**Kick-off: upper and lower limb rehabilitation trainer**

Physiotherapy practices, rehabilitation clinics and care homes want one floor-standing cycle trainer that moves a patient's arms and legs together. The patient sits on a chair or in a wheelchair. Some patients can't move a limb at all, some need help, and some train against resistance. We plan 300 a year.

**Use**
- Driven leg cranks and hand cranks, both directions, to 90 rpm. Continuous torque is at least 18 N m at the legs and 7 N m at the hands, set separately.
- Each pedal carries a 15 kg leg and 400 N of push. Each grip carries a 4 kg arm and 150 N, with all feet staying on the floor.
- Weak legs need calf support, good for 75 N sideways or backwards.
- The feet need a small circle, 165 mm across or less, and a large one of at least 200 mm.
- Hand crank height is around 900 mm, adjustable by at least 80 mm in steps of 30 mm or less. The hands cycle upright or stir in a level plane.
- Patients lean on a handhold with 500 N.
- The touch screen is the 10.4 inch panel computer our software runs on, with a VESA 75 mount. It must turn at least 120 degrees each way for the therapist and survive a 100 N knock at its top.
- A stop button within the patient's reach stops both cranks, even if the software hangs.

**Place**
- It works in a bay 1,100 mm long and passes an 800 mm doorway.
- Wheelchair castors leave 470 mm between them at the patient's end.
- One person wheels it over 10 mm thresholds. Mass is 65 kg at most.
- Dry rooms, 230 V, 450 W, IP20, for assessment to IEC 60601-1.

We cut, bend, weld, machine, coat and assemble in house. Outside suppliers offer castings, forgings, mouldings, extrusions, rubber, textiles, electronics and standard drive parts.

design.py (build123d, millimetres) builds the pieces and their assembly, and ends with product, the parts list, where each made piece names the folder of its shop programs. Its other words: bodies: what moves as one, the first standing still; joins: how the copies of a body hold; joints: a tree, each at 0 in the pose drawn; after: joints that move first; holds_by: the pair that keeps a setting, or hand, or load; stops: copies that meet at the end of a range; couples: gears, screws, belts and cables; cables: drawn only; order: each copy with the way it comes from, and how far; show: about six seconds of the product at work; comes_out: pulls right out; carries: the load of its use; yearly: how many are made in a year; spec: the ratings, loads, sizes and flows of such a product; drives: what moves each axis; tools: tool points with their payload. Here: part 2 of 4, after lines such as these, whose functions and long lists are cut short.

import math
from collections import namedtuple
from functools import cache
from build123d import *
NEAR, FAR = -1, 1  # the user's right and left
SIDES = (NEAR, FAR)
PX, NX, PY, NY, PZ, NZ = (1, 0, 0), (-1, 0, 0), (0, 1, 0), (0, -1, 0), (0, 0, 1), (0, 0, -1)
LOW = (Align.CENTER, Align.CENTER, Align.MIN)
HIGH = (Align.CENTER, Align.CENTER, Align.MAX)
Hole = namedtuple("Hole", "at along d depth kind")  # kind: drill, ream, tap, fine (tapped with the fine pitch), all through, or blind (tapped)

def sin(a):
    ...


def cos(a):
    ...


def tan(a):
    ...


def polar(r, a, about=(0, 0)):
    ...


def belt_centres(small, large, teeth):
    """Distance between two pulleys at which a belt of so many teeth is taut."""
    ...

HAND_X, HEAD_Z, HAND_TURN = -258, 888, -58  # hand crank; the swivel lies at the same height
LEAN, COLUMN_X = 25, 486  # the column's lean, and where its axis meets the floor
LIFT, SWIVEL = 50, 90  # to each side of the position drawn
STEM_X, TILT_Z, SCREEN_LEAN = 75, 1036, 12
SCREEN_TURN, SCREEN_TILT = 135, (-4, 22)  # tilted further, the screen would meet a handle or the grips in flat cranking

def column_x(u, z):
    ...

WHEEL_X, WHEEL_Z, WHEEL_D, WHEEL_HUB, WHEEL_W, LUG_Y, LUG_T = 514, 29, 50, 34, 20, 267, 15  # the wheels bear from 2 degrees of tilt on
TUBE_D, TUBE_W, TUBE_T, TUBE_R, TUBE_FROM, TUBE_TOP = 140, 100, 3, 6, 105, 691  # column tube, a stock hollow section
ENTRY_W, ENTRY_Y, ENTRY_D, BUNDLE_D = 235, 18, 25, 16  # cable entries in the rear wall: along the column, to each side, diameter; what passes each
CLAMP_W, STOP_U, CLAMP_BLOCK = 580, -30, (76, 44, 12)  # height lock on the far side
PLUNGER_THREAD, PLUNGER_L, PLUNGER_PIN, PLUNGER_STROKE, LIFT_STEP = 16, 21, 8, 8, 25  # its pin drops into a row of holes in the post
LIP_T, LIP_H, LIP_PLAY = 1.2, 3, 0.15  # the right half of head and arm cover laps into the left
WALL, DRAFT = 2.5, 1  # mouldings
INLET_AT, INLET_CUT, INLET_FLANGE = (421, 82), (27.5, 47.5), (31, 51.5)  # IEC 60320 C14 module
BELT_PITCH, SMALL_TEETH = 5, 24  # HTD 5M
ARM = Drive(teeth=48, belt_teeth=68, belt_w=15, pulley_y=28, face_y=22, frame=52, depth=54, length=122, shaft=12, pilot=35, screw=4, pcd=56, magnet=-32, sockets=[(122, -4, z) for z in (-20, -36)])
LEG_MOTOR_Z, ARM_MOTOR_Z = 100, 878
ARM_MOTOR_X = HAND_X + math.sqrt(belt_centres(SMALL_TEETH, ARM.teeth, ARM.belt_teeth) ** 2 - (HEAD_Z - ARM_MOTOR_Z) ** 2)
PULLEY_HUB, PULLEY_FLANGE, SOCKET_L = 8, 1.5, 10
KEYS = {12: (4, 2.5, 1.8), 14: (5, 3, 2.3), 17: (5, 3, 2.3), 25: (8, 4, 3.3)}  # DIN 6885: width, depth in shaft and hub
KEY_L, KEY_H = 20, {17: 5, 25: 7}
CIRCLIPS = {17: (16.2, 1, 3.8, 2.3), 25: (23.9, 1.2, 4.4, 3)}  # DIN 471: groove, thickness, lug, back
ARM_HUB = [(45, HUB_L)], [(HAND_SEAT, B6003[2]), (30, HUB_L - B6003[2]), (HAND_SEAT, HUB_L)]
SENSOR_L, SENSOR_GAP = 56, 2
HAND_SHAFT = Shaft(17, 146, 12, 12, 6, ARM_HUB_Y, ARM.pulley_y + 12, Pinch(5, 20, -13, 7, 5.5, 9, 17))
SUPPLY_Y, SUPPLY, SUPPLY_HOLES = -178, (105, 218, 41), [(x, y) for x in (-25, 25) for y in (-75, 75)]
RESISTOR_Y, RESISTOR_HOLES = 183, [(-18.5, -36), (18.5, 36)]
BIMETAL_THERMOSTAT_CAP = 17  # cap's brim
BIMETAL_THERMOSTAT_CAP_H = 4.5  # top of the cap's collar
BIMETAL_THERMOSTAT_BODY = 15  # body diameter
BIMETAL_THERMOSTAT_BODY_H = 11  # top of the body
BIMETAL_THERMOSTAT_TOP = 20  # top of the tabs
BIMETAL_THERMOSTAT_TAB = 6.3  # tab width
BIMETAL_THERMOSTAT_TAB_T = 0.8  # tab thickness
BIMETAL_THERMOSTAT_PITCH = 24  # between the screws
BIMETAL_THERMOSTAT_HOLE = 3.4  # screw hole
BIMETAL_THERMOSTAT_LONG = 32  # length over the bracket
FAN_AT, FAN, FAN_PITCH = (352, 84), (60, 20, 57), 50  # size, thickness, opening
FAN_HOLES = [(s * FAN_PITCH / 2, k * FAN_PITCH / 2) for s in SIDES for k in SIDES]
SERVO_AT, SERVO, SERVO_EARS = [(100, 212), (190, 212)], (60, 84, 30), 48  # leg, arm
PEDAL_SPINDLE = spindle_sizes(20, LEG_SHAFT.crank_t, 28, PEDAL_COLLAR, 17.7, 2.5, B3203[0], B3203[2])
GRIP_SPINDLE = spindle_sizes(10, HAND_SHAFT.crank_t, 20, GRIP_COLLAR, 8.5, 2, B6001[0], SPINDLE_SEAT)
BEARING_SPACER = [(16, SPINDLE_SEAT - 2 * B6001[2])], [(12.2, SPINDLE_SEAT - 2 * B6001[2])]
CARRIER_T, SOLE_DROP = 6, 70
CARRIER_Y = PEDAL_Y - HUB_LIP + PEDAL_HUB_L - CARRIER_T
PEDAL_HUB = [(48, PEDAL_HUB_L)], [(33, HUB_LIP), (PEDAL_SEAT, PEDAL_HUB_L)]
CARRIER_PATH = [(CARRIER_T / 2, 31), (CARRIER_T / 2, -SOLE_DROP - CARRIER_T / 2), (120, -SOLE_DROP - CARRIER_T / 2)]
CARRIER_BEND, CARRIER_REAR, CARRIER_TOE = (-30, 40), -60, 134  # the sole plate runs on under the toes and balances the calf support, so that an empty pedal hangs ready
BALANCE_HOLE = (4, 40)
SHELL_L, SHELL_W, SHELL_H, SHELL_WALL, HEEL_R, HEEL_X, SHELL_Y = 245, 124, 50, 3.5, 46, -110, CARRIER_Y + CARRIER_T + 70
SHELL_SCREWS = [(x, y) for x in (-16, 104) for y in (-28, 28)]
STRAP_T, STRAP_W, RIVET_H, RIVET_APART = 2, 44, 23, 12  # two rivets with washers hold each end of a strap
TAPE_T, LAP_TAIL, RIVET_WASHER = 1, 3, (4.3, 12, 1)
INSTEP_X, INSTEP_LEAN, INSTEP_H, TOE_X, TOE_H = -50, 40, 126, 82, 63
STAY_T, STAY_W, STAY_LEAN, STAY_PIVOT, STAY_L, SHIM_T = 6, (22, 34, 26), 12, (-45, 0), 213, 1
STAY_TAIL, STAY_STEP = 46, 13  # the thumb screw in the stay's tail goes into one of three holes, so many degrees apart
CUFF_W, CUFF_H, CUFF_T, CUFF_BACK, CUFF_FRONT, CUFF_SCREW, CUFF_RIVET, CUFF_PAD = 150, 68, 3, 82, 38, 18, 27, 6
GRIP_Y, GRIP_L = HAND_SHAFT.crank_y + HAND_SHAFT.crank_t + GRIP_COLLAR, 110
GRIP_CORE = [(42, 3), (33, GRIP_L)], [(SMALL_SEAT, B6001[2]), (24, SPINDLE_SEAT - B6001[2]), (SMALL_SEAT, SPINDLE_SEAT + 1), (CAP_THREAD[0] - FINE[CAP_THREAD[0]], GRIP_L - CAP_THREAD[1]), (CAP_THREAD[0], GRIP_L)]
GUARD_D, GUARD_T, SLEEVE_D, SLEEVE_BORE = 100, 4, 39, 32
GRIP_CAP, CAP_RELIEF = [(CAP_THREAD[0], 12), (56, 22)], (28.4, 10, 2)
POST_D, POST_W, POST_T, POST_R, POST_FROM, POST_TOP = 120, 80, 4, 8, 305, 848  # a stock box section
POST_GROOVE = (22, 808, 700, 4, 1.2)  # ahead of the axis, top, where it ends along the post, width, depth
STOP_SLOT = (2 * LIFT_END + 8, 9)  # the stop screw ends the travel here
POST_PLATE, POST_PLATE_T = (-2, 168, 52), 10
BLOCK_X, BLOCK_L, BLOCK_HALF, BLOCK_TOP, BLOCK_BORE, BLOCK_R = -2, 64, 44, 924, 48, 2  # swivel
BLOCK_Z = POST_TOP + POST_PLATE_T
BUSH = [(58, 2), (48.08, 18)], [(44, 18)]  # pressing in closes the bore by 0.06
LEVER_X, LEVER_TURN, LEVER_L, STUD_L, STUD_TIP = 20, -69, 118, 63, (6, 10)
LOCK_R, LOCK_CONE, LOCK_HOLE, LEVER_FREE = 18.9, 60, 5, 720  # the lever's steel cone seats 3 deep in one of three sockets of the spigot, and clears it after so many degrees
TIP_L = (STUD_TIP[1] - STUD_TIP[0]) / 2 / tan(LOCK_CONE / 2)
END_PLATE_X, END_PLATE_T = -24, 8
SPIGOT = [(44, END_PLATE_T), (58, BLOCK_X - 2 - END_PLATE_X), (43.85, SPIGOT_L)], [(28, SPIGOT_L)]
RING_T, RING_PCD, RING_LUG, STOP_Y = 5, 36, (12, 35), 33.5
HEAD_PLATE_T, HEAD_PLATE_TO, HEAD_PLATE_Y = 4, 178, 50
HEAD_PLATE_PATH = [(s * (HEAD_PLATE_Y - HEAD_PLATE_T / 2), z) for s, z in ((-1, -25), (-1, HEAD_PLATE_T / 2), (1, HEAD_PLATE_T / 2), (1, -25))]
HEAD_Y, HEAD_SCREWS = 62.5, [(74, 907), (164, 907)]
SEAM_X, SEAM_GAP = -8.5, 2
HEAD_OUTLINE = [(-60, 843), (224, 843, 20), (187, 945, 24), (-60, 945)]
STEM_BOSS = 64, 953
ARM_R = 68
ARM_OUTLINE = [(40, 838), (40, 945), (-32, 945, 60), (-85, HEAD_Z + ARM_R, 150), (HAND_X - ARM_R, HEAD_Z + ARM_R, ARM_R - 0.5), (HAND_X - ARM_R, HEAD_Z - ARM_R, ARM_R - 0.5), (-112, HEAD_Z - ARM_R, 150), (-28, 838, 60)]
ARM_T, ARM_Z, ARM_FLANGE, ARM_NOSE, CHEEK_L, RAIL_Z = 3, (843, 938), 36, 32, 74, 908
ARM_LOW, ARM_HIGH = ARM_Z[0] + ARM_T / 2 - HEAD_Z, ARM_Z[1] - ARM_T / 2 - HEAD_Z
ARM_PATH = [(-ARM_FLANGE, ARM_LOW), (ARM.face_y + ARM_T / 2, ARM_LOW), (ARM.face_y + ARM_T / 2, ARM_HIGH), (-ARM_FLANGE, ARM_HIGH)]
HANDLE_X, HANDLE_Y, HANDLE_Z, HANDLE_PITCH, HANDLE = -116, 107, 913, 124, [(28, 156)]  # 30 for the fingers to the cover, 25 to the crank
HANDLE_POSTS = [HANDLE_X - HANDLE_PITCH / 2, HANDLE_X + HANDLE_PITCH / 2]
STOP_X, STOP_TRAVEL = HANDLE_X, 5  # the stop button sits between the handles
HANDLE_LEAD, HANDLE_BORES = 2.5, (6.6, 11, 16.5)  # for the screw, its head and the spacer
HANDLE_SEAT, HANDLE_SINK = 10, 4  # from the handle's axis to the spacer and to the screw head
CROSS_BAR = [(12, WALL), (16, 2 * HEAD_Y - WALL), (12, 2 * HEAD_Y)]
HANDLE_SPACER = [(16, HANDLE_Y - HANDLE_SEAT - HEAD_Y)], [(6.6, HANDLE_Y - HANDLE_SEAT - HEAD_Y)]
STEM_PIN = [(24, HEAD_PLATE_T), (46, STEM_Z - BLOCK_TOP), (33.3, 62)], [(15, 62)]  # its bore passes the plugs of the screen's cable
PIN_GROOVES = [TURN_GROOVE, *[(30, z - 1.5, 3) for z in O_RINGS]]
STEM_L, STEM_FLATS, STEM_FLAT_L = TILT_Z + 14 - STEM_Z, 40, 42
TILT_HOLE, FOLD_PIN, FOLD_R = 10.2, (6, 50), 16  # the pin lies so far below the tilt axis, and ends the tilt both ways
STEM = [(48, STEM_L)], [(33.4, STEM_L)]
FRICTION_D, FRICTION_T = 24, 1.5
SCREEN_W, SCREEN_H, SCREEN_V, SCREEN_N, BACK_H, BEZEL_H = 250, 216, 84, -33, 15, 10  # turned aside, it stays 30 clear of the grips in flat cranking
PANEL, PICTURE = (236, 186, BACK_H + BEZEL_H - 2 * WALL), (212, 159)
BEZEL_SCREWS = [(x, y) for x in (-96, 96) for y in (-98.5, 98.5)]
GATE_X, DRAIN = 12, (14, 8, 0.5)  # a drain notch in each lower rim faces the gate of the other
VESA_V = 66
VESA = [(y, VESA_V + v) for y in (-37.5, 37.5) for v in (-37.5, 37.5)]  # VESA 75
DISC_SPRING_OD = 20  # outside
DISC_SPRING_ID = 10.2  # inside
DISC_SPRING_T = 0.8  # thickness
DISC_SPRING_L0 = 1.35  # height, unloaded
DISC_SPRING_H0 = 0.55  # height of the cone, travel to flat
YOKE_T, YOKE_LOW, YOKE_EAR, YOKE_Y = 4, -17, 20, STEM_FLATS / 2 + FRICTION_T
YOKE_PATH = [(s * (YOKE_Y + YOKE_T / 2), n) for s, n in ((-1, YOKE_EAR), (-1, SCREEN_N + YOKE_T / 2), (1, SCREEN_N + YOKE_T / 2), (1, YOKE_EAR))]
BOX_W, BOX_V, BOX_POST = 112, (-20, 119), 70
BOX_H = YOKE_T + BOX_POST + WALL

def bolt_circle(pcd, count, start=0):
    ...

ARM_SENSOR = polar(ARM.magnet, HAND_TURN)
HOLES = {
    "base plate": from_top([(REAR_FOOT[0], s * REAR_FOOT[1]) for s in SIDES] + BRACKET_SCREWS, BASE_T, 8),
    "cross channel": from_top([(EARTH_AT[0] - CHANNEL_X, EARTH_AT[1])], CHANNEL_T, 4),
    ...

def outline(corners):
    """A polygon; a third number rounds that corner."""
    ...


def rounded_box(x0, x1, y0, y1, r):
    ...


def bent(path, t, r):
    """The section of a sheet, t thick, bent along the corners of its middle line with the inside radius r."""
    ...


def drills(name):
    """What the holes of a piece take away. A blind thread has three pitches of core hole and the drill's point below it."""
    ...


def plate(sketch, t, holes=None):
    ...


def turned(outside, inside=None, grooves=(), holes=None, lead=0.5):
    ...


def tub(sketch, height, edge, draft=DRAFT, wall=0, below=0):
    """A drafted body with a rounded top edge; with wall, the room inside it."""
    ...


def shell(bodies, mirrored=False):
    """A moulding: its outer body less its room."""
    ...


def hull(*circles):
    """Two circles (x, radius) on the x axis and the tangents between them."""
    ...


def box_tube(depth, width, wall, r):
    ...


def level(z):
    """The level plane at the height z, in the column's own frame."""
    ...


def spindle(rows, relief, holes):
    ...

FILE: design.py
def make_pedal_spindle():
    return spindle(*PEDAL_SPINDLE, "pedal spindle")


def make_grip_spindle():
    return spindle(*GRIP_SPINDLE, "grip spindle")


def make_bearing_spacer():
    return turned(*BEARING_SPACER, lead=0.2)


def make_pedal_hub():
    return turned(*PEDAL_HUB)


def pedal_carrier(side):
    (rear, front), top, outer = CARRIER_BEND, CARRIER_PATH[0][1], CARRIER_PATH[-1][0]
    low, inner = CARRIER_T - SOLE_DROP, 2 * CARRIER_T  # where the bend begins and ends
    with BuildPart() as carrier:
        with BuildSketch(Plane.YZ.offset(rear)):
            add(bent(CARRIER_PATH, CARRIER_T, CARRIER_T))
            Rectangle(2 * inner, 4 * SOLE_DROP, mode=Mode.INTERSECT)
            with Locations((0, low)):
                Rectangle(2 * inner, 2 * SOLE_DROP, align=(Align.CENTER, Align.MIN), mode=Mode.SUBTRACT)
        extrude(amount=front - rear)
        with BuildSketch(Plane.XZ):
            add(outline([(rear, low), (front, low), (front, top, 30), (-22, top, 20), (CARRIER_REAR, 12, 14), (CARRIER_REAR, -57, 10), (rear, -57, 6)]))
            Circle(PEDAL_HUB[0][0][0] / 2 + 0.15, mode=Mode.SUBTRACT)
        extrude(amount=-CARRIER_T)
        with BuildSketch(Plane.XY.offset(-SOLE_DROP)):
            add(outline([(rear, inner), (front, inner), (front, 32, 6), (CARRIER_TOE, 32, 16), (CARRIER_TOE, outer, 16), (rear, outer, 10)]))
            with Locations((BALANCE_HOLE[0], SHELL_Y - CARRIER_Y)):
                Circle(BALANCE_HOLE[1] / 2, mode=Mode.SUBTRACT)
        extrude(amount=-CARRIER_T)
        add(drills("left pedal carrier"), mode=Mode.SUBTRACT)
        if side == NEAR:
            mirror(about=Plane.XZ, mode=Mode.REPLACE)
    return carrier.part


def make_right_pedal_carrier():
    return pedal_carrier(NEAR)


def make_left_pedal_carrier():
    return pedal_carrier(FAR)


@cache
def foot_shell_bodies():
    """Upside down: the rim lies at z = 0, the sole on top, the heel at x = 0."""
    plan = outline([(0, -SHELL_W / 2, HEEL_R), (SHELL_L + 40, -SHELL_W / 2, 12), (SHELL_L + 40, SHELL_W / 2, 12), (0, SHELL_W / 2, HEEL_R)])
    with BuildPart() as outer:
        add(tub(plan, SHELL_H, 8))
        split(bisect_by=Plane((SHELL_L, 0, SHELL_H), z_dir=(cos(5), 0, sin(5))), keep=Keep.BOTTOM)
    with BuildPart() as room:
        add(tub(plan, SHELL_H, 8, wall=SHELL_WALL, below=1))
        with BuildSketch(Plane.XZ):  # the side walls run out at the open toe
            add(outline([(SHELL_L - 60, -1), (SHELL_L - 22, 4, 20), (SHELL_L - 3, SHELL_H - SHELL_WALL - 0.5), (SHELL_L + 100, SHELL_H - SHELL_WALL - 0.5), (SHELL_L + 100, -1)]))
        extrude(amount=SHELL_W, both=True)
        with Locations([(x - HEEL_X, y, SHELL_H - SHELL_WALL) for x, y in SHELL_SCREWS]):
            Cylinder(2.25, SHELL_WALL, align=LOW)
            Cone(4.48, 2.25, 2.23, align=LOW)  # for countersunk M4
    return outer.part, room.part


def wall_y(height):
    """The outside of the shell's wall, so high above its sole."""
    return SHELL_W / 2 - (SHELL_H - height) * tan(DRAFT)


RIVET_Y = wall_y(RIVET_H)
INSTEP_RIVETS, TOE_RIVETS = ([polar(s * RIVET_APART, -lean, (x, RIVET_H)) for s in SIDES] for x, lean in ((INSTEP_X, INSTEP_LEAN), (TOE_X, 0)))
HOLES["foot shell"] = [Hole((x - HEEL_X, s * wall_y(h), SHELL_H - h), (0, -s * cos(DRAFT), -sin(DRAFT)), 4.2, SHELL_WALL, "drill") for x, h in INSTEP_RIVETS + TOE_RIVETS for s in SIDES]


def make_foot_shell():
    with BuildPart() as part:
        add(shell(foot_shell_bodies()))
        add(drills("foot shell"), mode=Mode.SUBTRACT)
    return part.part


def arch(half, back, top):
    """A strap's middle line: two legs from behind its rivets at y = 0, and its top."""
    return [(-half, -back), (-half, top), (half, top), (half, -back)]


Band = namedtuple("Band", "path t r width holes")  # holes: along the legs, across the width, diameter
Lapped = namedtuple("Lapped", "strap hook loop tongue")


def lapped(half, back, top, r, width, apart):
    """A strap in two halves that lap over the whole arch: hook tape is sewn on the lower one, loop tape under the tongue, which is peeled off and drawn tight."""
    lap, tail = STRAP_T + 2 * TAPE_T, top - r - STRAP_T / 2 - LAP_TAIL
    holes = [(0, s * apart, 4.2) for s in SIDES]

    def layer(rise, t, start, end, holes=()):
        left, right = -half - rise, half - lap + rise
        return Band([(left, start), (left, top + rise), (right, top + rise), (right, end)], t, r + rise + (STRAP_T - t) / 2, width, holes)

    tapes = [layer(STRAP_T / 2 + k * TAPE_T, TAPE_T, tail, tail) for k in (0.5, 1.5)]
    return Lapped(layer(0, STRAP_T, -back, tail, holes), *tapes, layer(lap, STRAP_T, tail, -back, holes))


HEEL_BAND = Band(arch(RIVET_Y + STRAP_T / 2, 28, INSTEP_X - HEEL_X - SHELL_W / 2 + RIVET_Y + STRAP_T / 2), STRAP_T, HEEL_R - 0.5, 62, [(INSTEP_X - x, h - 31, 4.2) for x, h in INSTEP_RIVETS])
INSTEP_STRAP = lapped(RIVET_Y + 1.5 * STRAP_T, 14, INSTEP_H, 54, STRAP_W, RIVET_APART)
TOE_STRAP = lapped(RIVET_Y - SHELL_WALL - STRAP_T / 2, 14, TOE_H, 28, STRAP_W, RIVET_APART)
CALF_STRAP = lapped(CUFF_W / 2 + STRAP_T / 2, 12, 64, 46, 56, 16)
CALF_CUFF = Band(arch(CUFF_W / 2 - CUFF_T / 2, CUFF_FRONT, CUFF_BACK - CUFF_T / 2), CUFF_T, 68, CUFF_H, [(0, s * CUFF_SCREW, 5.5) for s in SIDES] + [(-CUFF_RIVET, s * 16, 4.2) for s in SIDES])
CALF_PAD = Band(arch(CUFF_W / 2 - CUFF_T - CUFF_PAD / 2, -7, CUFF_BACK - CUFF_T - CUFF_PAD / 2), CUFF_PAD, CALF_CUFF.r - CUFF_PAD, CUFF_H, [])


def band(sizes):
    with BuildPart() as part:
        extrude(bent(sizes.path, sizes.t, sizes.r), sizes.width / 2, both=True)
        for y, z, d in sizes.holes:
            with Locations((0, y, z)):
                Cylinder(d / 2, 200, rotation=(0, 90, 0), mode=Mode.SUBTRACT)
    return part.part


def make_heel_band():
    return band(HEEL_BAND)


def make_instep_strap():
    return band(INSTEP_STRAP.strap)


def make_instep_tongue():
    return band(INSTEP_STRAP.tongue)


def make_toe_strap():
    return band(TOE_STRAP.strap)


def make_toe_tongue():
    return band(TOE_STRAP.tongue)


def make_calf_strap():
    return band(CALF_STRAP.strap)


def make_calf_tongue():
    return band(CALF_STRAP.tongue)


def make_calf_cuff():
    return band(CALF_CUFF)


def make_calf_pad():
    return band(CALF_PAD)


def make_calf_stay():
    tail, root, tip = (width / 2 for width in STAY_W)
    with BuildSketch() as stay:
        add(hull((0, root), (STAY_L + CUFF_SCREW + 3, tip)))
        add(hull((-STAY_TAIL, tail), (0, root)))
        with Locations((0, 0), (-STAY_TAIL, 0)):
            Circle(3.2, mode=Mode.SUBTRACT)
    return plate(stay.sketch, STAY_T, "calf stay")


def make_grip_core():
    return turned(*GRIP_CORE)


def make_guard_disc():
    with BuildSketch() as guard:
        Circle(GUARD_D / 2)
        Circle(GRIP_CORE[0][1][0] / 2 + 0.1, mode=Mode.SUBTRACT)
    return plate(guard.sketch, GUARD_T)


SLEEVE_FROM = GRIP_CORE[0][0][1] + GUARD_T


def make_grip_sleeve():
    with BuildSketch() as sleeve:
        Circle(SLEEVE_D / 2)
        Circle(SLEEVE_BORE / 2, mode=Mode.SUBTRACT)  # stretched over the core
    return plate(sleeve.sketch, GRIP_L - SLEEVE_FROM)


def grip_cap_profile():
    (plug, length), (d, height) = GRIP_CAP
    return [(plug / 2 - 0.5, 0), (plug / 2, 0.5), (plug / 2, length), (d / 2 - 1, length), (d / 2, length + 1), (d / 2, height - 4), (d / 2 - 2.5, height - 1.5), (d / 2 - 8, height)]


def make_grip_cap():
    with BuildPart() as cap:
        with BuildSketch(Plane.XZ):
            Polygon((0, 0), *grip_cap_profile(), (0, GRIP_CAP[1][1]), align=None)
            with Locations((CAP_RELIEF[0] / 2, CAP_RELIEF[1])):
                Rectangle(2, CAP_RELIEF[2], align=Align.MIN, mode=Mode.SUBTRACT)
        revolve(axis=Axis.Z)
    return cap.part


# ---------------------------------------------------------------- post and fixed head
def post_groove():
    """Across and along the post: the line that runs level under the head and then down the post."""
    u, z, end = POST_GROOVE[:3]
    rear = POST_R + 2 - POST_D / 2
    return [(rear, (z - rear * sin(LEAN)) / cos(LEAN)), (u, (z - u * sin(LEAN)) / cos(LEAN)), (u, end)]


def make_post():
    with BuildPart() as post:
        with BuildSketch(Plane.XY.offset(POST_FROM)):
            add(box_tube(POST_D, POST_W, POST_T, POST_R))
        extrude(amount=POST_TOP)
        split(bisect_by=level(POST_TOP), keep=Keep.BOTTOM)
        for s in SIDES:
            with BuildSketch(Plane.XZ.offset(s * POST_W / 2)):
                for a, b in zip(post_groove(), post_groove()[1:]):
                    SlotCenterPoint(((a[0] + b[0]) / 2, (a[1] + b[1]) / 2), b, POST_GROOVE[3])
            extrude(amount=-s * POST_GROOVE[4], mode=Mode.SUBTRACT)
        with BuildSketch(Plane.XZ.offset(-POST_W / 2)):
            with Locations((STOP_U, CLAMP_W)):
                SlotOverall(*STOP_SLOT, rotation=90)
        extrude(amount=POST_T, mode=Mode.SUBTRACT)
        add(drills("post"), mode=Mode.SUBTRACT)
    return post.part


def make_post_plate():
    x0, x1, half = POST_PLATE
    with BuildSketch() as sketch:
        add(rounded_box(x0, x1, -half, half, 6))
        add(rounded_box(74, 146, -36, 36, 10), mode=Mode.SUBTRACT)  # cable way
    return plate(sketch.sketch, POST_PLATE_T, "post plate")


def make_swivel_block():
    with BuildPart() as block:
        with BuildSketch(Plane.YZ):
            add(rounded_box(-BLOCK_HALF, BLOCK_HALF, BLOCK_Z - HEAD_Z, BLOCK_TOP - HEAD_Z, BLOCK_R))
            Circle(BLOCK_BORE / 2, mode=Mode.SUBTRACT)
        extrude(amount=BLOCK_L)
        chamfer([e for e in block.edges().filter_by(GeomType.CIRCLE) if e.radius > 10], 0.5)
        add(drills("swivel block"), mode=Mode.SUBTRACT)
    return block.part


def make_swivel_bush():
    return turned(*BUSH)


def make_head_plate():
    with BuildPart() as part:
        with BuildSketch(Plane.YZ.offset(BLOCK_X)):
            add(bent(HEAD_PLATE_PATH, HEAD_PLATE_T, HEAD_PLATE_T))
        extrude(amount=HEAD_PLATE_TO - BLOCK_X)
        with BuildSketch():
            with Locations((STEM_X, 0)):
                Circle(STEM_PIN[0][0][0] / 2 + 0.1)
        extrude(amount=HEAD_PLATE_T, mode=Mode.SUBTRACT)
        add(drills("head plate"), mode=Mode.SUBTRACT)
    return part.part


def seam(way, inset=0):
    """The drafted end of a cover at the swivel; way: the side on which the cover lies."""
    return Plane((SEAM_X + way * (SEAM_GAP / 2 + inset), 0, 0), z_dir=(way * cos(DRAFT / 2), 0, -sin(DRAFT / 2)))


def upright(x, y):
    return Plane((x, y, 0), x_dir=PX, z_dir=PY)


def lap_joint(corners, way, side):
    """Along the seam of two moulded halves: what fills the right one's lip, or the left one's rebate."""
    inset = WALL - LIP_T - (LIP_PLAY if side == FAR else 0)
    with BuildPart() as lap:
        with BuildSketch():
            add(outline(corners))
            offset(amount=-inset, kind=Kind.INTERSECTION)
        extrude(amount=LIP_H + 2 * LIP_PLAY if side == FAR else -LIP_H, taper=DRAFT / 2)
        split(bisect_by=Plane((SEAM_X + way * (3 * WALL + 2 * inset), 0, 0), z_dir=(way * cos(DRAFT), 0, -side * sin(DRAFT))))
    return lap.part


@cache
def head_cover_bodies(side):
    bottom, top = HEAD_OUTLINE[0][1], HEAD_OUTLINE[-1][1]
    with BuildPart() as outer:
        add(tub(outline(HEAD_OUTLINE), HEAD_Y, 14))
        split(bisect_by=seam(1))
        with BuildSketch(upright(STEM_X, top - WALL - 0.2)):
            Circle(STEM_BOSS[0] / 2)
        extrude(amount=STEM_BOSS[1] - top + WALL + 0.2)
        fillet(outer.edges().group_by(Axis.Y)[-1], 3)
        split(bisect_by=Plane.XY)
        if side == NEAR:
            add(lap_joint(HEAD_OUTLINE, 1, side))
    with BuildPart() as room:
        add(tub(outline(HEAD_OUTLINE), HEAD_Y, 14, wall=WALL, below=LIP_H + 1))
        split(bisect_by=seam(1, WALL))
        if side == FAR:
            add(lap_joint(HEAD_OUTLINE, 1, side))
        for x, d, to in ((STEM_X, STEM_BOSS[0] - 2 * WALL, STEM_BOSS[1] - WALL), (STEM_X, STEM[0][0][0] + 1.5, 1000)):
            with BuildSketch(upright(x, top - 8)):
                Circle(d / 2)
            extrude(amount=to - top + 8)
        with Locations((SEAM_X, HEAD_Z, 0)):
            Cylinder(30, 120, rotation=(0, 90, 0))  # for the spigot
        x0, x1 = column_x(-POST_D / 2, bottom + 5) - 2, column_x(POST_D / 2, bottom) + 2
        with BuildSketch(upright(0, bottom + 8)):  # for the post
            add(outline([(x0 - 1, LIP_H + 1), (x0, -POST_W / 2 - 1, 4), (x1, -POST_W / 2 - 1, 4), (x1 + 1, LIP_H + 1)]))
        extrude(amount=-60)
        with BuildSketch(Plane.XY.offset(HEAD_Y - WALL - 1)):
            with Locations(HEAD_SCREWS):
                Circle(2.25)
            if side == NEAR:
                with Locations((LEVER_X, HEAD_Z)):
                    Circle(7)
        extrude(amount=WALL + 1)
    return outer.part, room.part


def make_right_head_cover():
    return shell(head_cover_bodies(NEAR))


def make_left_head_cover():
    return shell(head_cover_bodies(FAR), mirrored=True)


# ---------------------------------------------------------------- arm unit
def make_spigot():
    with BuildPart() as spigot:
        add(turned(*SPIGOT, holes="spigot"))
        for turn in (-SWIVEL, 0, SWIVEL):
            with Locations(Plane((*polar(LOCK_R, 180 + turn), LEVER_X - END_PLATE_X), z_dir=(*polar(1, 180 + turn), 0))):
                Cylinder(LOCK_HOLE / 2, LOCK_R / 2, align=HIGH, mode=Mode.SUBTRACT)
                with Locations((0, 0, -TIP_L)):
                    Cone(STUD_TIP[0] - STUD_TIP[1] / 2, STUD_TIP[1] / 2, 2 * TIP_L, align=LOW, mode=Mode.SUBTRACT)
    return spigot.part


def make_stop_ring():
    with BuildSketch() as ring:
        Circle(28)
        Rectangle(*RING_LUG, align=(Align.CENTER, Align.MIN))
        Circle(13, mode=Mode.SUBTRACT)
    return plate(ring.sketch, RING_T, "stop ring")


def make_end_plate():
    with BuildSketch() as sketch:
        add(rounded_box(-40, 40, ARM_Z[0] - HEAD_Z, ARM_Z[1] - HEAD_Z, 4))
        Circle(SPIGOT[0][0][0] / 2 + 0.15, mode=Mode.SUBTRACT)
    return plate(sketch.sketch, END_PLATE_T)


def make_arm_channel():
    motor = (ARM_MOTOR_X - HAND_X, ARM_MOTOR_Z - HEAD_Z)
    with BuildPart() as channel:
        with BuildSketch(Plane.YZ.offset(-ARM_NOSE)):
            add(bent(ARM_PATH, ARM_T, ARM_T))
        extrude(amount=END_PLATE_X - HAND_X + ARM_NOSE)
        with BuildSketch(Plane.XZ.offset(-ARM.face_y)):
            Circle(ARM_HUB[0][0][0] / 2 + 0.15)
            with Locations([(x - HAND_X, HANDLE_Z - HEAD_Z) for x in HANDLE_POSTS]):
                Circle(CROSS_BAR[1][0] / 2 + 0.15)
            with Locations(motor):  # the motor slides to tension the belt
                SlotCenterToCenter(4, ARM.pilot + 0.4)
                with Locations(bolt_circle(ARM.pcd, 4, 45)):
                    SlotCenterToCenter(4, 4.5)
        extrude(amount=-ARM_T, mode=Mode.SUBTRACT)
        with BuildSketch(Plane.XY.offset(ARM_HIGH)):
            with Locations((STOP_X - HAND_X, 0)):
                Circle(22.3 / 2)  # IEC 60947-5-1 panel hole
        extrude(amount=ARM_T, both=True, mode=Mode.SUBTRACT)
        add(drills("arm channel"), mode=Mode.SUBTRACT)
    return channel.part


def make_arm_cheek():
    with BuildSketch() as cheek:
        nose, end, rail = CHEEK_L - ARM_NOSE, END_PLATE_X - HAND_X, RAIL_Z - HEAD_Z  # the rail carries the cross bars, and passes over the motor
        add(outline([(-ARM_NOSE, ARM_LOW, 2), (nose, ARM_LOW, 2), (nose, rail, 5), (end, rail), (end, ARM_HIGH), (-ARM_NOSE, ARM_HIGH, 2)]))
        with Locations([(x - HAND_X, HANDLE_Z - HEAD_Z) for x in HANDLE_POSTS]):
            Circle(CROSS_BAR[1][0] / 2 + 0.15, mode=Mode.SUBTRACT)
        Circle(ARM_HUB[0][0][0] / 2 + 0.15, mode=Mode.SUBTRACT)
        with Locations(ARM_SENSOR):
            Circle(6, mode=Mode.SUBTRACT)  # for the index sensor's plug
    return plate(cheek.sketch, ARM_T)


def make_arm_hub():
    return turned(*ARM_HUB)


def make_cross_bar():
    return turned(CROSS_BAR, holes="cross bar")


@cache
def arm_cover_bodies(side):
    corners = ARM_OUTLINE[2:] + [(*p, 24) for p in ARM_OUTLINE[:2]]
    with BuildPart() as outer:
        add(tub(outline(corners), HEAD_Y, 20))
        split(bisect_by=seam(-1))
        if side == NEAR:
            add(lap_joint(corners, -1, side))
    with BuildPart() as room:
        add(tub(outline(corners), HEAD_Y, 20, wall=WALL, below=LIP_H + 1))
        split(bisect_by=seam(-1, WALL))
        if side == FAR:
            add(lap_joint(corners, -1, side))
        with BuildSketch(upright(STOP_X, HEAD_Z + ARM_R - 8)):  # for the stop button
            Circle(31 / 2)
        extrude(amount=16)
        with Locations((SEAM_X, HEAD_Z, 0)):
            Cylinder(30, 120, rotation=(0, 90, 0))  # for the spigot
        with BuildSketch(Plane.XY.offset(HEAD_Y - WALL - 1)):
            with Locations([(x, HANDLE_Z) for x in HANDLE_POSTS]):
                Circle(CROSS_BAR[0][0] / 2 + 0.2)
            with Locations((HAND_X, HEAD_Z)):
                Circle(HAND_SHAFT.d / 2 + 2)
        extrude(amount=WALL + 1)
    return outer.part, room.part


def make_right_arm_cover():
    return shell(arm_cover_bodies(NEAR))


def make_left_arm_cover():
    return shell(arm_cover_bodies(FAR), mirrored=True)


def make_handle():
    d, length = HANDLE[0]
    with BuildPart() as handle:
        add(turned(HANDLE, lead=HANDLE_LEAD))
        for s in SIDES:
            across = Plane((0, 0, (length + s * HANDLE_PITCH) / 2), x_dir=PZ, z_dir=PY)
            for (z0, z1), hole in zip(((-d, d), (HANDLE_SINK, d), (-d, -HANDLE_SEAT)), HANDLE_BORES):
                with BuildSketch(across.offset(z0)):
                    Circle(hole / 2)
                extrude(amount=z1 - z0, mode=Mode.SUBTRACT)
    return handle.part


def make_handle_spacer():
    return turned(*HANDLE_SPACER)


# ---------------------------------------------------------------- screen
def make_stem_pin():
    return turned(*STEM_PIN, grooves=PIN_GROOVES, holes="stem pin")


def make_stem():
    with BuildPart() as stem:
        add(turned(*STEM, holes="stem"))
        with Locations([(0, s * (STEM_FLATS / 2 + 5), STEM_L) for s in SIDES]):
            Box(48, 10, STEM_FLAT_L, align=HIGH, mode=Mode.SUBTRACT)
    return stem.part


def make_friction_washer():
    with BuildSketch() as washer:
        Circle(FRICTION_D / 2)
        Circle(TILT_HOLE / 2 + 0.05, mode=Mode.SUBTRACT)
    return plate(washer.sketch, FRICTION_T)


def make_yoke():
    """x runs along the tilt axis, y up the screen, z to the back."""
    flat = YOKE_Y - YOKE_T
    with BuildPart() as yoke:
        with BuildSketch(Plane.XZ.offset(-YOKE_LOW)):
            add(bent(YOKE_PATH, YOKE_T, YOKE_T))
        extrude(amount=2 * YOKE_LOW)
        fillet(yoke.edges().filter_by(Axis.X).group_by(Axis.Z)[-1].group_by(Axis.Y)[-1], 12)
        with BuildSketch(Plane.YZ):  # the fold pin runs in this notch
            folded, upright = 180 - SCREEN_LEAN - SCREEN_TILT[1], 180 - SCREEN_LEAN - SCREEN_TILT[0]
            back, front = polar(FOLD_PIN[0] / 2, folded - 90), polar(FOLD_PIN[0] / 2, upright + 90)
            Polygon(back, polar(40, folded, back), polar(40, upright, front), front, align=None)
            Circle(FOLD_R - FOLD_PIN[0] / 2 - 0.5, mode=Mode.SUBTRACT)
        extrude(amount=YOKE_Y + YOKE_T, both=True, mode=Mode.SUBTRACT)
        with BuildSketch(Plane.XY.offset(SCREEN_N)):
            with Locations((0, VESA_V)):
                RectangleRounded(91, 91, 6)
                Circle(14, mode=Mode.SUBTRACT)
            Rectangle(2 * flat, VESA_V - 30, align=(Align.CENTER, Align.MIN))
            with Locations(VESA):
                Circle(2.25, mode=Mode.SUBTRACT)
        extrude(amount=YOKE_T)
        add(drills("yoke"), mode=Mode.SUBTRACT)
    return yoke.part


def screen_plan():
    return rounded_box(-SCREEN_W / 2, SCREEN_W / 2, -SCREEN_H / 2, SCREEN_H / 2, 14)


def screen_back_bodies():
    with BuildPart() as outer:
        add(tub(screen_plan(), BACK_H, 5))
        with BuildSketch(Plane.XY.offset(WALL)):
            with Locations(BEZEL_SCREWS):
                Circle(3.1)
        extrude(amount=BACK_H, taper=-DRAFT, mode=Mode.SUBTRACT)
    with BuildPart() as room:
        add(tub(screen_plan(), BACK_H, 5, wall=WALL, below=1))
        with BuildSketch():
            with Locations(BEZEL_SCREWS):
                Circle(4.9)
        extrude(amount=BACK_H, taper=-DRAFT, mode=Mode.SUBTRACT)
        with Locations(BEZEL_SCREWS):
            Cylinder(1.7, 2 * WALL)
        with BuildSketch(Plane.XY.offset(BACK_H - WALL - 1)):
            with Locations([(y, v - SCREEN_V) for y, v in VESA]):
                Circle(2.25)
            with Locations((0, VESA_V - SCREEN_V)):
                Circle(14)
        extrude(amount=WALL + 1)
        with Locations((GATE_X, -SCREEN_H / 2)):
            Box(*DRAIN, align=LOW)
    return outer.part, room.part


def make_screen_back():
    return shell(screen_back_bodies())


def bezel_bodies():
    with BuildPart() as outer:
        add(tub(screen_plan(), BEZEL_H, 4))
        with BuildSketch(Plane.XY.offset(BEZEL_H - WALL)):
            RectangleRounded(*PICTURE, 2)
        extrude(amount=WALL, taper=-25, mode=Mode.SUBTRACT)
    with BuildPart() as room:
        add(tub(screen_plan(), BEZEL_H, 4, wall=WALL, below=1))
        with BuildSketch():
            with Locations(BEZEL_SCREWS):
                Circle(3)
        extrude(amount=BEZEL_H, taper=-DRAFT, mode=Mode.SUBTRACT)
        with Locations(BEZEL_SCREWS):
            Cone(1.18, 1.1, BEZEL_H - 2, align=LOW)
        with Locations((-GATE_X, SCREEN_H / 2)):
            Box(*DRAIN, align=LOW)
    return outer.part, room.part


def make_bezel():
    return shell(bezel_bodies())


def rear_box_bodies():
    plan, fold = rounded_box(-BOX_W / 2, BOX_W / 2, *BOX_V, 12), SCREEN_LEAN + SCREEN_TILT[1]
    end = (STEM[0][0][0] / 2 + 6 - (SCREEN_N + BOX_H - WALL) * cos(fold)) / sin(fold)  # the slot clears the stem when the screen is folded
    with BuildPart() as room:
        add(tub(plan, BOX_H, 8, wall=WALL, below=1))
        with BuildSketch(Plane.XZ.offset(-end)):
            add(outline([(-27.5, -1), (27.5, -1), (26, BOX_H), (-26, BOX_H)]))
        extrude(amount=100)
        with Locations([(y, v, BOX_H - WALL - 1) for y, v in VESA]):
            Cylinder(2.25, WALL + 1, align=LOW)
    return tub(plan, BOX_H, 8), room.part


def make_rear_box():
    return shell(rear_box_bodies())


# ---------------------------------------------------------------- bought parts
def screw(d, length, head, height, key, sunk=False, domed=False):
    with BuildPart() as part:
        with BuildSketch(Plane.XZ):
            if sunk:
                top = [(d / 2, -height), (head / 2, 0), (0, 0)]
            else:
                top = [(d / 2, 0), (head / 2, 0), *([(head / 2, 0.15 * height), (0.45 * head, 0.45 * height), (0.25 * head, height)] if domed else [(head / 2, height)]), (0, height)]
            Polygon((0, -length), (0.4 * d, -length), (d / 2, 0.1 * d - length), *top, align=None)
        revolve(axis=Axis.Z)
        with BuildSketch(Plane.XY.offset(0 if sunk else height)):
            RegularPolygon(key / 2, 6, major_radius=False)
        extrude(amount=-0.55 * height, mode=Mode.SUBTRACT)
    return part.part


def button_screw(d, length):  # ISO 7380
    head, key = {3: (5.7, 2), 4: (7.6, 2.5), 5: (9.5, 3), 6: (10.5, 4), 8: (14, 5)}[d]
    return screw(d, length, head, 0.55 * d, key, domed=True)


def cap_screw(d, length):  # ISO 4762
    head, key = {4: (7, 3), 5: (8.5, 4), 6: (10, 5), 8: (13, 6), 10: (16, 8)}[d]
    return screw(d, length, head, d, key)


def hexagon_bolt(d, length, flats, height):  # ISO 4017
    with BuildPart() as part:
        with BuildSketch():
            RegularPolygon(flats / 2, 6, major_radius=False)
        extrude(amount=height)
        Cylinder(d / 2, length, align=HIGH)
        chamfer(part.edges().group_by(Axis.Z)[0], 0.1 * d)
    return part.part


def set_screw(d, length):  # ISO 4026
    with BuildPart() as part:
        Cylinder(d / 2, length, align=HIGH)
        chamfer(part.edges().group_by(Axis.Z)[0], 0.12 * d)
        with BuildSketch():
            RegularPolygon(d / 4, 6, major_radius=False)
        extrude(amount=-d / 2, mode=Mode.SUBTRACT)
    return part.part


def ring(bore, d, height):
    with BuildPart() as part:
        Cylinder(d / 2, height, align=LOW)
        if bore:
            Cylinder(bore / 2, height, align=LOW, mode=Mode.SUBTRACT)
    return part.part


def nut(d, flats, height):
    with BuildPart() as part:
        with BuildSketch():
            RegularPolygon(flats / 2, 6, major_radius=False)
            Circle(d / 2, mode=Mode.SUBTRACT)
        extrude(amount=height)
    return part.part


def make_tilt_nut():  # ISO 7040 M10
    with BuildPart() as part:
        add(nut(10, 16, 8.4))
        with BuildSketch(Plane.XZ):
            Polygon((5, 8.4), (7.5, 8.4), (7.5, 10.4), (6.4, 11.4), (5, 11.4), align=None)
        revolve(axis=Axis.Z)
    return part.part


def make_disc_spring_disc():
    with BuildPart() as disc:
        with BuildSketch(Plane.XZ):  # the cone's section; T is measured upright, so that L0 = H0 + T
            Polygon((DISC_SPRING_OD / 2, 0), (DISC_SPRING_OD / 2, DISC_SPRING_T), (DISC_SPRING_ID / 2, DISC_SPRING_L0), (DISC_SPRING_ID / 2, DISC_SPRING_H0), align=None)
            fillet(vertices(), 0.12 * DISC_SPRING_T)
        revolve(axis=Axis.Z)
    return disc.part


def standoff(length, stud):  # M4, 7 across flats
    with BuildPart() as part:
        with BuildSketch():
            RegularPolygon(3.5, 6, major_radius=False)
        extrude(amount=length)
        Cylinder(2, stud, align=HIGH)
        with Locations((0, 0, length)):
            Cylinder(2, 8, align=HIGH, mode=Mode.SUBTRACT)
    return part.part

def make_clinch_nut():  # M4
    with BuildPart() as part:
        add(ring(4, 7.9, 2))
        with Locations((0, 0, -0.9)):
            add(ring(4, 5.4, 0.9))
    return part.part


def make_cable_tie():  # 3.6 x 140, drawn round a bundle along z
    with BuildPart() as tie:
        with Locations((BUNDLE_D / 2 + 2.9, 0, 0)):
            Box(4.6, 6.4, 6.2)
        Cylinder(BUNDLE_D / 2 + 1.2, 3.6)
        Cylinder(BUNDLE_D / 2, 7, mode=Mode.SUBTRACT)
    return tie.part


def dowel(d, length):  # ISO 2338
    with BuildPart() as part:
        Cylinder(d / 2, length, align=LOW)
        chamfer(part.edges().filter_by(GeomType.CIRCLE), 0.1 * d)
    return part.part


def rivet(grip):
    with BuildPart() as part:
        with BuildSketch(Plane.XZ):
            Polygon((0, 2.4), (2, 1.8), (3.5, 0), (2, 0), (2, -grip), (3.5, -grip), (2, -grip - 1.8), (0, -grip - 2.4), align=None)
        revolve(axis=Axis.Z)
    return part.part


def inner_ring(bearing):
    return ring(bearing[0], bearing[3], bearing[2])


def outer_ring(bearing):
    return ring(bearing[3] + 0.6, bearing[1], bearing[2])


def circlip(d):
    groove, t, lug, back = CIRCLIPS[d]
    with BuildPart() as part:
        with BuildSketch():
            with Locations((0, 0.2 * back)):
                Circle(groove / 2 + 0.8 * back)
            Rectangle(11, groove / 2 + lug, align=(Align.CENTER, Align.MAX))
            Circle(groove / 2 + lug, mode=Mode.INTERSECT)
            Circle(groove / 2, mode=Mode.SUBTRACT)
            Rectangle(3.5, d, align=(Align.CENTER, Align.MAX), mode=Mode.SUBTRACT)
            with Locations([(s * 3.6, -groove / 2 - 1.3) for s in SIDES]):
                Circle(0.85, mode=Mode.SUBTRACT)
        extrude(amount=t)
    return part.part


def parallel_key(d):
    with BuildPart() as key:
        with BuildSketch():
            SlotOverall(KEY_L, KEYS[d][0])
        extrude(amount=KEY_H[d])
    return key.part


def stud_foot(d, height, thread, stud):
    with BuildPart() as foot:
        Cone(d / 2 - 2, d / 2, height, align=HIGH)
        fillet(foot.edges().group_by(Axis.Z)[0], 3)
        Cylinder(thread / 2, stud, align=LOW)
    return foot.part


def make_grommet():
    with BuildPart() as grommet:
        with BuildSketch(Plane.XZ):
            add(rounded_box(ENTRY_D / 2 - 3, ENTRY_D / 2 + 2.5, -2.5, TUBE_T + 2.5, 2))
            with Locations((ENTRY_D / 2, 0)):
                Rectangle(5, TUBE_T, align=Align.MIN, mode=Mode.SUBTRACT)
        revolve(axis=Axis.Z)
    return grommet.part


def make_wheel_tyre():
    with BuildPart() as tyre:
        add(ring(WHEEL_HUB, WHEEL_D, WHEEL_W))
        fillet([e for e in tyre.edges().filter_by(GeomType.CIRCLE) if e.radius > 20], 5)
    return tyre.part


def make_wheel_hub():
    with BuildPart() as hub:
        add(ring(10.2, WHEEL_HUB, WHEEL_W))
        with Locations((0, 0, WHEEL_W - 5)):
            Cylinder(11, 5, align=LOW, mode=Mode.SUBTRACT)
    return hub.part


def make_wheel_axle():  # ISO 7379 10 x 16
    with BuildPart() as axle:
        add(screw(8, 16 + 13, 16, 7, 5))
        Cylinder(5, 16, align=HIGH)
    return axle.part


def make_thumb_screw():  # DIN 653 M6 x 12
    with BuildPart() as part:
        Cylinder(12, 5, align=LOW)
        with PolarLocations(12.2, 24):
            Cylinder(0.7, 5, align=LOW, mode=Mode.SUBTRACT)
        Cylinder(3, 12, align=HIGH)
    return part.part


def pulley_length(drive):
    return PULLEY_HUB + 2 * PULLEY_FLANGE + drive.belt_w + 2


def belt_run(drive):
    """Pitch radii, distance between the axes, slant and length of a straight run."""
    r1, r2, c = SMALL_TEETH * BELT_PITCH / math.tau, drive.teeth * BELT_PITCH / math.tau, belt_centres(SMALL_TEETH, drive.teeth, drive.belt_teeth)
    a = math.asin((r1 - r2) / c)
    return r1, r2, c, a, c * math.cos(a)


def pulley(drive, bore, turn=None):
    """The small pulley; with turn, the angle between its keyway and the belt, the large one."""
    r1, r2, _, a, run = belt_run(drive)
    if turn is None:
        r, teeth, phase = r1, SMALL_TEETH, math.degrees(math.pi / 2 - a + BELT_PITCH / 2 / r1)
    else:
        r, teeth, phase = r2, drive.teeth, turn + math.degrees(math.pi / 2 - a - (BELT_PITCH / 2 - run) / r2)
    tip, length, (key, _, keyway) = r - 0.572, pulley_length(drive), KEYS[bore]
    groove = outline([(0.3, 1.7), (-2.16, 1.5, 1.4), (-2.16, -1.5, 1.4), (0.3, -1.7)])
    with BuildPart() as part:
        with BuildSketch(Plane.XY.offset(PULLEY_HUB + PULLEY_FLANGE)):
            Circle(tip)
            with PolarLocations(tip, teeth, phase):
                add(groove, mode=Mode.SUBTRACT)
        extrude(amount=drive.belt_w + 2)
        with Locations((0, 0, PULLEY_HUB), (0, 0, length - PULLEY_FLANGE)):
            Cylinder(tip + 2.5, PULLEY_FLANGE, align=LOW)
        Cylinder(bore / 2 + 8, PULLEY_HUB, align=LOW)
        Cylinder(bore / 2, length, align=LOW, mode=Mode.SUBTRACT)
        Box(bore / 2 + keyway, key, length, align=(Align.MIN, Align.CENTER, Align.MIN), mode=Mode.SUBTRACT)
        with Locations(Plane((0, 0, PULLEY_HUB / 2), z_dir=PY)):
            Cylinder(2.5, bore / 2 + 9, align=LOW, mode=Mode.SUBTRACT)  # M5 set screw
        if turn is not None:
            with BuildSketch(Plane.XY.offset(length)):
                Circle(tip - 8)
                Circle(bore / 2 + 8, mode=Mode.SUBTRACT)
            extrude(amount=PULLEY_HUB + 7 - length, mode=Mode.SUBTRACT)
            with Locations((drive.magnet, 0, PULLEY_HUB)):
                Cylinder(2.53, 3, align=LOW, mode=Mode.SUBTRACT)  # index magnet
    return part.part


def belt(drive):
    """HTD 5M, round the small pulley at the origin and the large one on the x axis."""
    r1, r2, c, a, run = belt_run(drive)

    def point(s, h):
        if s < run:
            return (r1 + h) * math.sin(a) + s * math.cos(a), (r1 + h) * math.cos(a) - s * math.sin(a)
        s -= run
        if s < r2 * (math.pi - 2 * a):
            return polar(r2 + h, math.degrees(math.pi / 2 - a - s / r2), (c, 0))
        s -= r2 * (math.pi - 2 * a)
        if s < run:
            return c + (r2 + h) * math.sin(a) - s * math.cos(a), -(r2 + h) * math.cos(a) - s * math.sin(a)
        return polar(r1 + h, math.degrees(a - math.pi / 2 - (s - run) / r1))

    tooth = [(-1.8, -0.57), (-1.3, -1.9), (-0.58, -2.5), (0.58, -2.5), (1.3, -1.9), (1.8, -0.57)]
    with BuildPart() as part:
        with BuildSketch():
            add(hull((0, r1 + 1.17), (c, r2 + 1.17)))
            Polygon(*[point((k + 0.5) * BELT_PITCH + u, h) for k in range(drive.belt_teeth) for u, h in tooth][::-1], align=None, mode=Mode.SUBTRACT)
        extrude(amount=drive.belt_w / 2, both=True)
    return part.part


def gearmotor(drive):
    """Right-angle head at the origin, output along z; planetary stage, servo motor and encoder along x."""
    f, axis = drive.frame, -drive.depth + drive.frame / 2
    stage, encoder = f / 2 + 0.23 * drive.length, drive.length - 16
    with BuildPart() as case:
        Box(f, f, drive.depth, align=HIGH)
        chamfer(case.edges().filter_by(Axis.Z), 2)
        Cylinder(drive.pilot / 2, 2.5, align=LOW)
        for x0, x1, size, r in ((f / 2, stage, f - 2, f / 2 - 1.1), (stage, encoder, f, 6), (encoder, drive.length, f - 6, 12)):
            with BuildSketch(Plane.YZ.offset(x0)):
                with Locations((0, axis)):
                    RectangleRounded(size, size, r)
            extrude(amount=x1 - x0)
        with Locations(drive.sockets):
            Box(SOCKET_L, 12, 12)  # keyed sockets for power and encoder
            with Locations((0, 6, 0)):
                Box(SOCKET_L - 2, 6, 8)
        with PolarLocations(drive.pcd / 2, 4, 45):
            Cylinder(drive.screw / 2, 10, align=HIGH, mode=Mode.SUBTRACT)
        Cylinder(drive.shaft / 2 + 0.1, 24, mode=Mode.SUBTRACT)
    return case.part


def gearmotor_shaft(drive):
    start, (key, depth, _) = drive.pulley_y - drive.face_y, KEYS[drive.shaft]
    with BuildPart() as shaft:
        with Locations((0, 0, -12)):
            Cylinder(drive.shaft / 2, 12 + start + pulley_length(drive) - 1, align=LOW)
        chamfer(shaft.edges().group_by(Axis.Z)[-1], 0.5)
        with BuildSketch(Plane.YZ.offset(drive.shaft / 2 - depth)):
            with Locations((0, start + 13)):
                SlotOverall(KEY_L, key, rotation=90)
        extrude(amount=key)
    return shaft.part


def make_index_sensor():
    with BuildPart() as sensor:
        Cylinder(4, SENSOR_L, align=LOW)
        chamfer(sensor.edges().filter_by(GeomType.CIRCLE), 0.5)
    return sensor.part


def make_power_supply():
    with BuildPart() as supply:
        Box(*SUPPLY[:2], 1.5, align=LOW)
        with Locations((0, 9.5, 0)):
            Box(SUPPLY[0], SUPPLY[1] - 19, SUPPLY[2], align=LOW)
        with Locations((0, -98, 0)):
            Box(87, 15, 17, align=LOW)  # nine screw terminals
            with GridLocations(9.5, 1, 10, 1):
                Box(1.5, 15, 25, align=LOW)
        with BuildSketch(Plane.XY.offset(SUPPLY[2])):
            with Locations((0, -35)):
                with GridLocations(12, 1, 8, 1):
                    SlotOverall(80, 5, rotation=90)
            with Locations((0, 68)):
                for r in (30, 23, 16):
                    Circle(r)
                    Circle(r - 4, mode=Mode.SUBTRACT)
        extrude(amount=-1, mode=Mode.SUBTRACT)
        with Locations(SUPPLY_HOLES):
            Cylinder(2, 5, align=LOW, mode=Mode.SUBTRACT)
    return supply.part


def make_braking_resistor():
    with BuildPart() as resistor:
        Box(48, 98, 4, align=LOW)
        Box(27, 98, 26, align=LOW)
        with Locations([(x, 0, 26) for x in (-8, 0, 8)]):
            Box(3, 98, 6, mode=Mode.SUBTRACT)
        with Locations(RESISTOR_HOLES):
            Cylinder(2.25, 4, align=LOW, mode=Mode.SUBTRACT)
    return resistor.part


def make_bimetal_thermostat_body():
    with BuildPart() as body:
        with Locations((0, 0, 0.6)):
            Cylinder(BIMETAL_THERMOSTAT_BODY / 2 - 0.5, BIMETAL_THERMOSTAT_BODY_H - 0.6, align=(Align.CENTER, Align.CENTER, Align.MIN))
        with Locations((0, 0, BIMETAL_THERMOSTAT_CAP_H)):
            Cylinder(BIMETAL_THERMOSTAT_BODY / 2, BIMETAL_THERMOSTAT_BODY_H - BIMETAL_THERMOSTAT_CAP_H, align=(Align.CENTER, Align.CENTER, Align.MIN))
        fillet(body.edges().group_by(Axis.Z)[-1], 0.4)
        with Locations((0, 0, BIMETAL_THERMOSTAT_BODY_H)):
            Box(1.6, BIMETAL_THERMOSTAT_BODY - 2, 3, align=(Align.CENTER, Align.CENTER, Align.CENTER))  # the rib between the tabs
    return body.part


def make_bimetal_thermostat_cap():
    with BuildPart() as cap:
        Cylinder(BIMETAL_THERMOSTAT_CAP / 2, 1.5, align=(Align.CENTER, Align.CENTER, Align.MIN))
        fillet(cap.edges().group_by(Axis.Z)[0], 0.5)
        Cylinder(BIMETAL_THERMOSTAT_BODY / 2 - 0.1, BIMETAL_THERMOSTAT_CAP_H, align=(Align.CENTER, Align.CENTER, Align.MIN))  # the collar, crimped on the body
        with Locations((0, 0, 0.6)):
            Cylinder(BIMETAL_THERMOSTAT_BODY / 2 - 0.5, BIMETAL_THERMOSTAT_CAP_H, align=(Align.CENTER, Align.CENTER, Align.MIN), mode=Mode.SUBTRACT)
    return cap.part


def make_bimetal_thermostat_bracket():
    a, b, c = BIMETAL_THERMOSTAT_CAP / 2 + 0.1, BIMETAL_THERMOSTAT_CAP / 2 + 0.3, BIMETAL_THERMOSTAT_LONG / 2
    with BuildPart() as bracket:
        with BuildSketch(Plane.XZ):  # seen from the side: the ring lies on the brim, the ears step down to the surface
            with BuildLine():
                Polyline((-c, 0.1), (-b, 0.1), (-a, 1.5), (a, 1.5), (b, 0.1), (c, 0.1), (c, 0.7), (b + 0.45, 0.7), (a + 0.45, 2.1), (-a - 0.45, 2.1), (-b - 0.45, 0.7), (-c, 0.7), close=True)
            make_face()
        extrude(amount=15, both=True)
        with BuildSketch():
            with BuildSketch(mode=Mode.PRIVATE) as rounds:
                Circle(BIMETAL_THERMOSTAT_CAP / 2 + 1.6)
                with Locations((-BIMETAL_THERMOSTAT_PITCH / 2, 0), (BIMETAL_THERMOSTAT_PITCH / 2, 0)):
                    Circle((BIMETAL_THERMOSTAT_LONG - BIMETAL_THERMOSTAT_PITCH) / 2)
            make_hull(rounds.sketch.edges())
            Circle(BIMETAL_THERMOSTAT_BODY / 2 + 0.1, mode=Mode.SUBTRACT)
            with Locations((-BIMETAL_THERMOSTAT_PITCH / 2, 0), (BIMETAL_THERMOSTAT_PITCH / 2, 0)):
                Circle(BIMETAL_THERMOSTAT_HOLE / 2, mode=Mode.SUBTRACT)
        extrude(amount=5, mode=Mode.INTERSECT)
    return bracket.part


def make_bimetal_thermostat_tabs():
    with BuildPart() as tabs:
        for s in (-1, 1):
            with Locations((s * 3.9, 0, BIMETAL_THERMOSTAT_BODY_H + BIMETAL_THERMOSTAT_TAB_T / 2)):
                Box(5, BIMETAL_THERMOSTAT_TAB, BIMETAL_THERMOSTAT_TAB_T)
            with Locations((s * 3.4, 0, BIMETAL_THERMOSTAT_BODY_H)):
                Cylinder(1.5, 1.5, align=(Align.CENTER, Align.CENTER, Align.MIN))  # rivet
            with Locations((s * (6.4 - BIMETAL_THERMOSTAT_TAB_T / 2), 0, BIMETAL_THERMOSTAT_BODY_H)):
                Box(BIMETAL_THERMOSTAT_TAB_T, BIMETAL_THERMOSTAT_TAB, BIMETAL_THERMOSTAT_TOP - BIMETAL_THERMOSTAT_BODY_H, align=(Align.CENTER, Align.CENTER, Align.MIN))
            with Locations(Location((s * 6, 0, BIMETAL_THERMOSTAT_TOP - 4), (0, 90, 0))):
                Cylinder(0.9, 3, mode=Mode.SUBTRACT)  # the receptacle snaps in this hole
        chamfer(tabs.edges().group_by(Axis.Z)[-1].filter_by(Axis.X), 1)
    return tabs.part


def make_fan():
    size, t, opening = FAN
    with BuildPart() as fan:
        with BuildSketch():
            RectangleRounded(size, size, 4)
            Circle(opening / 2, mode=Mode.SUBTRACT)
            with Locations(FAN_HOLES):
                Circle(2.15, mode=Mode.SUBTRACT)
        extrude(amount=t)
        Cylinder(14, t - 1, align=LOW)
        with PolarLocations(21, 4):
            Box(17, 3, 2.5, align=LOW)  # struts; the blades are left off
    return fan.part


def make_crank_plug():  # blanking plug M20 x 1.5
    with BuildPart() as plug:
        Cylinder(13.5, 3, align=LOW)
        Cylinder(PEDAL_SPINDLE[0][0][0] / 2, 8, align=HIGH)
        with Locations((0, 0, 3)):
            Box(14, 2, 2, align=HIGH, mode=Mode.SUBTRACT)
    return plug.part


def make_servo_drive():
    with BuildPart() as drive:
        Box(*SERVO, align=LOW)
        Box(SERVO[0], 2 * SERVO_EARS + 12, 2, align=LOW)
        with Locations([(0, s * SERVO[1] / 2, 21) for s in SIDES]):
            Box(SERVO[0] - 6, 4, 12)  # keyed plugs: supply and bus above, motor and encoder below
        with Locations([(x, 0, SERVO[2]) for x in range(-24, 25, 8)]):
            Box(3, SERVO[1] - 20, 4, mode=Mode.SUBTRACT)
        with Locations([(0, s * SERVO_EARS) for s in SIDES]):
            Cylinder(2.25, 2, align=LOW, mode=Mode.SUBTRACT)
    return drive.part


INLET_POCKET = [(-12.3, -21.8), (12.3, -21.8), (12.3, -10.2), (7.3, -5.2), (-7.3, -5.2), (-12.3, -10.2)]
INLET_PINS = [(-7, -15.5), (7, -15.5), (0, -11.5)]


def make_mains_inlet():
    with BuildPart() as inlet:
        with BuildSketch():
            RectangleRounded(*INLET_FLANGE, 2)
        extrude(amount=3)
        with BuildSketch():
            RectangleRounded(INLET_CUT[0] - 0.4, INLET_CUT[1] - 0.4, 2.3)
        extrude(amount=-24)
        with BuildSketch(Plane.XY.offset(3)):
            Polygon(*INLET_POCKET, align=None)
            with Locations(INLET_PINS):
                Rectangle(2, 4, mode=Mode.SUBTRACT)
        extrude(amount=-16.5, mode=Mode.SUBTRACT)
        with Locations([(x, y, -24) for x, y in INLET_PINS + [(-4, 14), (4, 14)]]):
            Box(0.8, 4.8, 16)
        with BuildSketch(Plane.XZ.offset(-14)):  # rocker of the two-pole switch
            Polygon((-8.8, 3), (8.8, 3), (8.8, 6.5), (0, 4), (-8.8, 4), align=None)
        extrude(amount=6.3, both=True)
        with BuildSketch(Plane.XY.offset(3)):  # fuse drawer
            Rectangle(24, 8)
            Rectangle(23, 7, mode=Mode.SUBTRACT)
        extrude(amount=-1.5, mode=Mode.SUBTRACT)
        with BuildSketch(Plane.XZ):
            for s in SIDES:
                Polygon((s * 13.2, -2.05), (s * 14.4, -2.05), (s * 13.2, -9), align=None)
        extrude(amount=4, both=True)
    return inlet.part


def make_cord_connector():  # IEC 60320 C13, angled
    with BuildPart() as connector:
        with BuildSketch(Plane.XY.offset(3)):
            Polygon(*INLET_POCKET, align=None)
            with Locations(INLET_PINS):
                Rectangle(2, 4, mode=Mode.SUBTRACT)
        extrude(amount=-16)
        with BuildSketch(Plane.XY.offset(3)):
            add(rounded_box(-15, 15, -40, -4, 5))
        extrude(amount=20)
    return connector.part


def make_mains_plug():  # CEE 7/7, lying on its side
    with BuildPart() as plug:
        Cylinder(18.5, 18, align=LOW)
        Cone(8, 18.5, 30, align=HIGH)
        with Locations([(s * 9.5, 0, 18) for s in SIDES]):
            Cylinder(2.4, 19, align=LOW)
    return plug.part


def make_earth_terminal():
    with BuildPart() as terminal:
        with BuildSketch():
            add(hull((0, 4.25), (9, 2.5)))
            Circle(2.15, mode=Mode.SUBTRACT)
        extrude(amount=0.8)
        with Locations((14, 0, 2.5)):
            Cylinder(2.5, 12, rotation=(0, 90, 0))
    return terminal.part


def spring_eye(x, way):
    with BuildPart() as eye:
        with BuildSketch(Plane.XY.offset(-3)):
            with Locations((x, 0)):
                Circle(6)
                with Locations((way * 8, 0)):
                    Rectangle(16, 9.6)
                Circle(3.05, mode=Mode.SUBTRACT)
        extrude(amount=6)
    return eye.part


def make_gas_spring_tube():
    with BuildPart() as tube:
        with BuildSketch(Plane.YZ.offset(16)):
            Circle(7.5)
        extrude(amount=180)
        with BuildSketch(Plane.YZ.offset(22)):
            Circle(3.1)
        extrude(amount=174, mode=Mode.SUBTRACT)
        add(spring_eye(0, 1))
    return tube.part


def make_gas_spring_rod():
    with BuildPart() as rod:
        with BuildSketch(Plane.YZ.offset(16)):
            Circle(3)
        extrude(amount=175)
        add(spring_eye(0, 1))
    return rod.part


def make_plunger_body():
    with BuildPart() as body:
        with BuildSketch():
            RegularPolygon(19 / 2, 6, major_radius=False)
        extrude(amount=PLUNGER_L)
        Cylinder(PLUNGER_THREAD / 2, PLUNGER_L, align=HIGH)
        Cylinder(PLUNGER_PIN / 2 + 0.05, 2 * PLUNGER_L, mode=Mode.SUBTRACT)
    return body.part


def make_height_knob():
    """Knob and pin of the index plunger; its spring lies in the body."""
    with BuildPart() as knob:
        with BuildSketch(Plane.XZ):
            tip, pin, foot = -PLUNGER_L - PLUNGER_STROKE, PLUNGER_PIN / 2, PLUNGER_L
            add(outline([(0, tip), (pin - 0.8, tip), (pin, tip + 0.8), (pin, foot), (9, foot), (9, foot + 10, 4), (15, foot + 15, 2), (15, foot + 24, 4), (0, foot + 24)]))
        revolve(axis=Axis.Z)
    return knob.part


def make_clamp_lever():
    with BuildPart() as lever:
        for x, z, width, height in ((0, 34, 20, 14), (0.3 * LEVER_L, 45, 20, 12), (0.65 * LEVER_L, 53, 18, 12), (LEVER_L, 57, 17, 11)):
            with BuildSketch(Plane((x, 0, z), x_dir=PY, z_dir=PX)):
                Ellipse(width / 2, height / 2)
        loft()
        fillet(lever.edges().group_by(Axis.X)[-1], 2.5)
        with Locations((0, 0, 6)):
            Cone(15, 13.5, 42, align=LOW)
        fillet(lever.edges().filter_by(GeomType.CIRCLE).group_by(Axis.Z)[-1], 2)
        Cylinder(10.5, 6, align=LOW)
        Cylinder(6, STUD_L - TIP_L, align=HIGH)
        with Locations((0, 0, -STUD_L)):
            Cone(STUD_TIP[0] / 2, STUD_TIP[1] / 2, TIP_L, align=LOW)
    return lever.part


def make_stop_button():
    with BuildPart() as button:
        Cylinder(14.75, 11, align=LOW)
        Cylinder(11, 13, align=HIGH)
        Cylinder(9.1, 11, align=LOW, mode=Mode.SUBTRACT)
    return button.part


def make_stop_head():
    with BuildPart() as head:
        with Locations((0, 0, 11 + STOP_TRAVEL)):
            Cylinder(9, 11, align=HIGH)
            Cylinder(15, 16, align=LOW)
        fillet(head.edges().group_by(Axis.Z)[-1], 4)
    return head.part


def make_stop_contacts():
    """Fixing ring and two normally closed contact blocks; they go on from behind the panel."""
    with BuildPart() as contacts:
        with Locations((0, 0, -ARM_T)):
            Cylinder(14.5, 11, align=HIGH)
        with Locations((0, 0, -13)):
            Box(29.5, 29.5, 6, align=HIGH)
            Box(20, 38, 16, align=HIGH)  # short, to clear the arm motor
        Cylinder(11, 13, align=HIGH, mode=Mode.SUBTRACT)
    return contacts.part


def make_o_ring():
    with BuildPart() as seal:
        Torus(16, 1)
    return seal.part
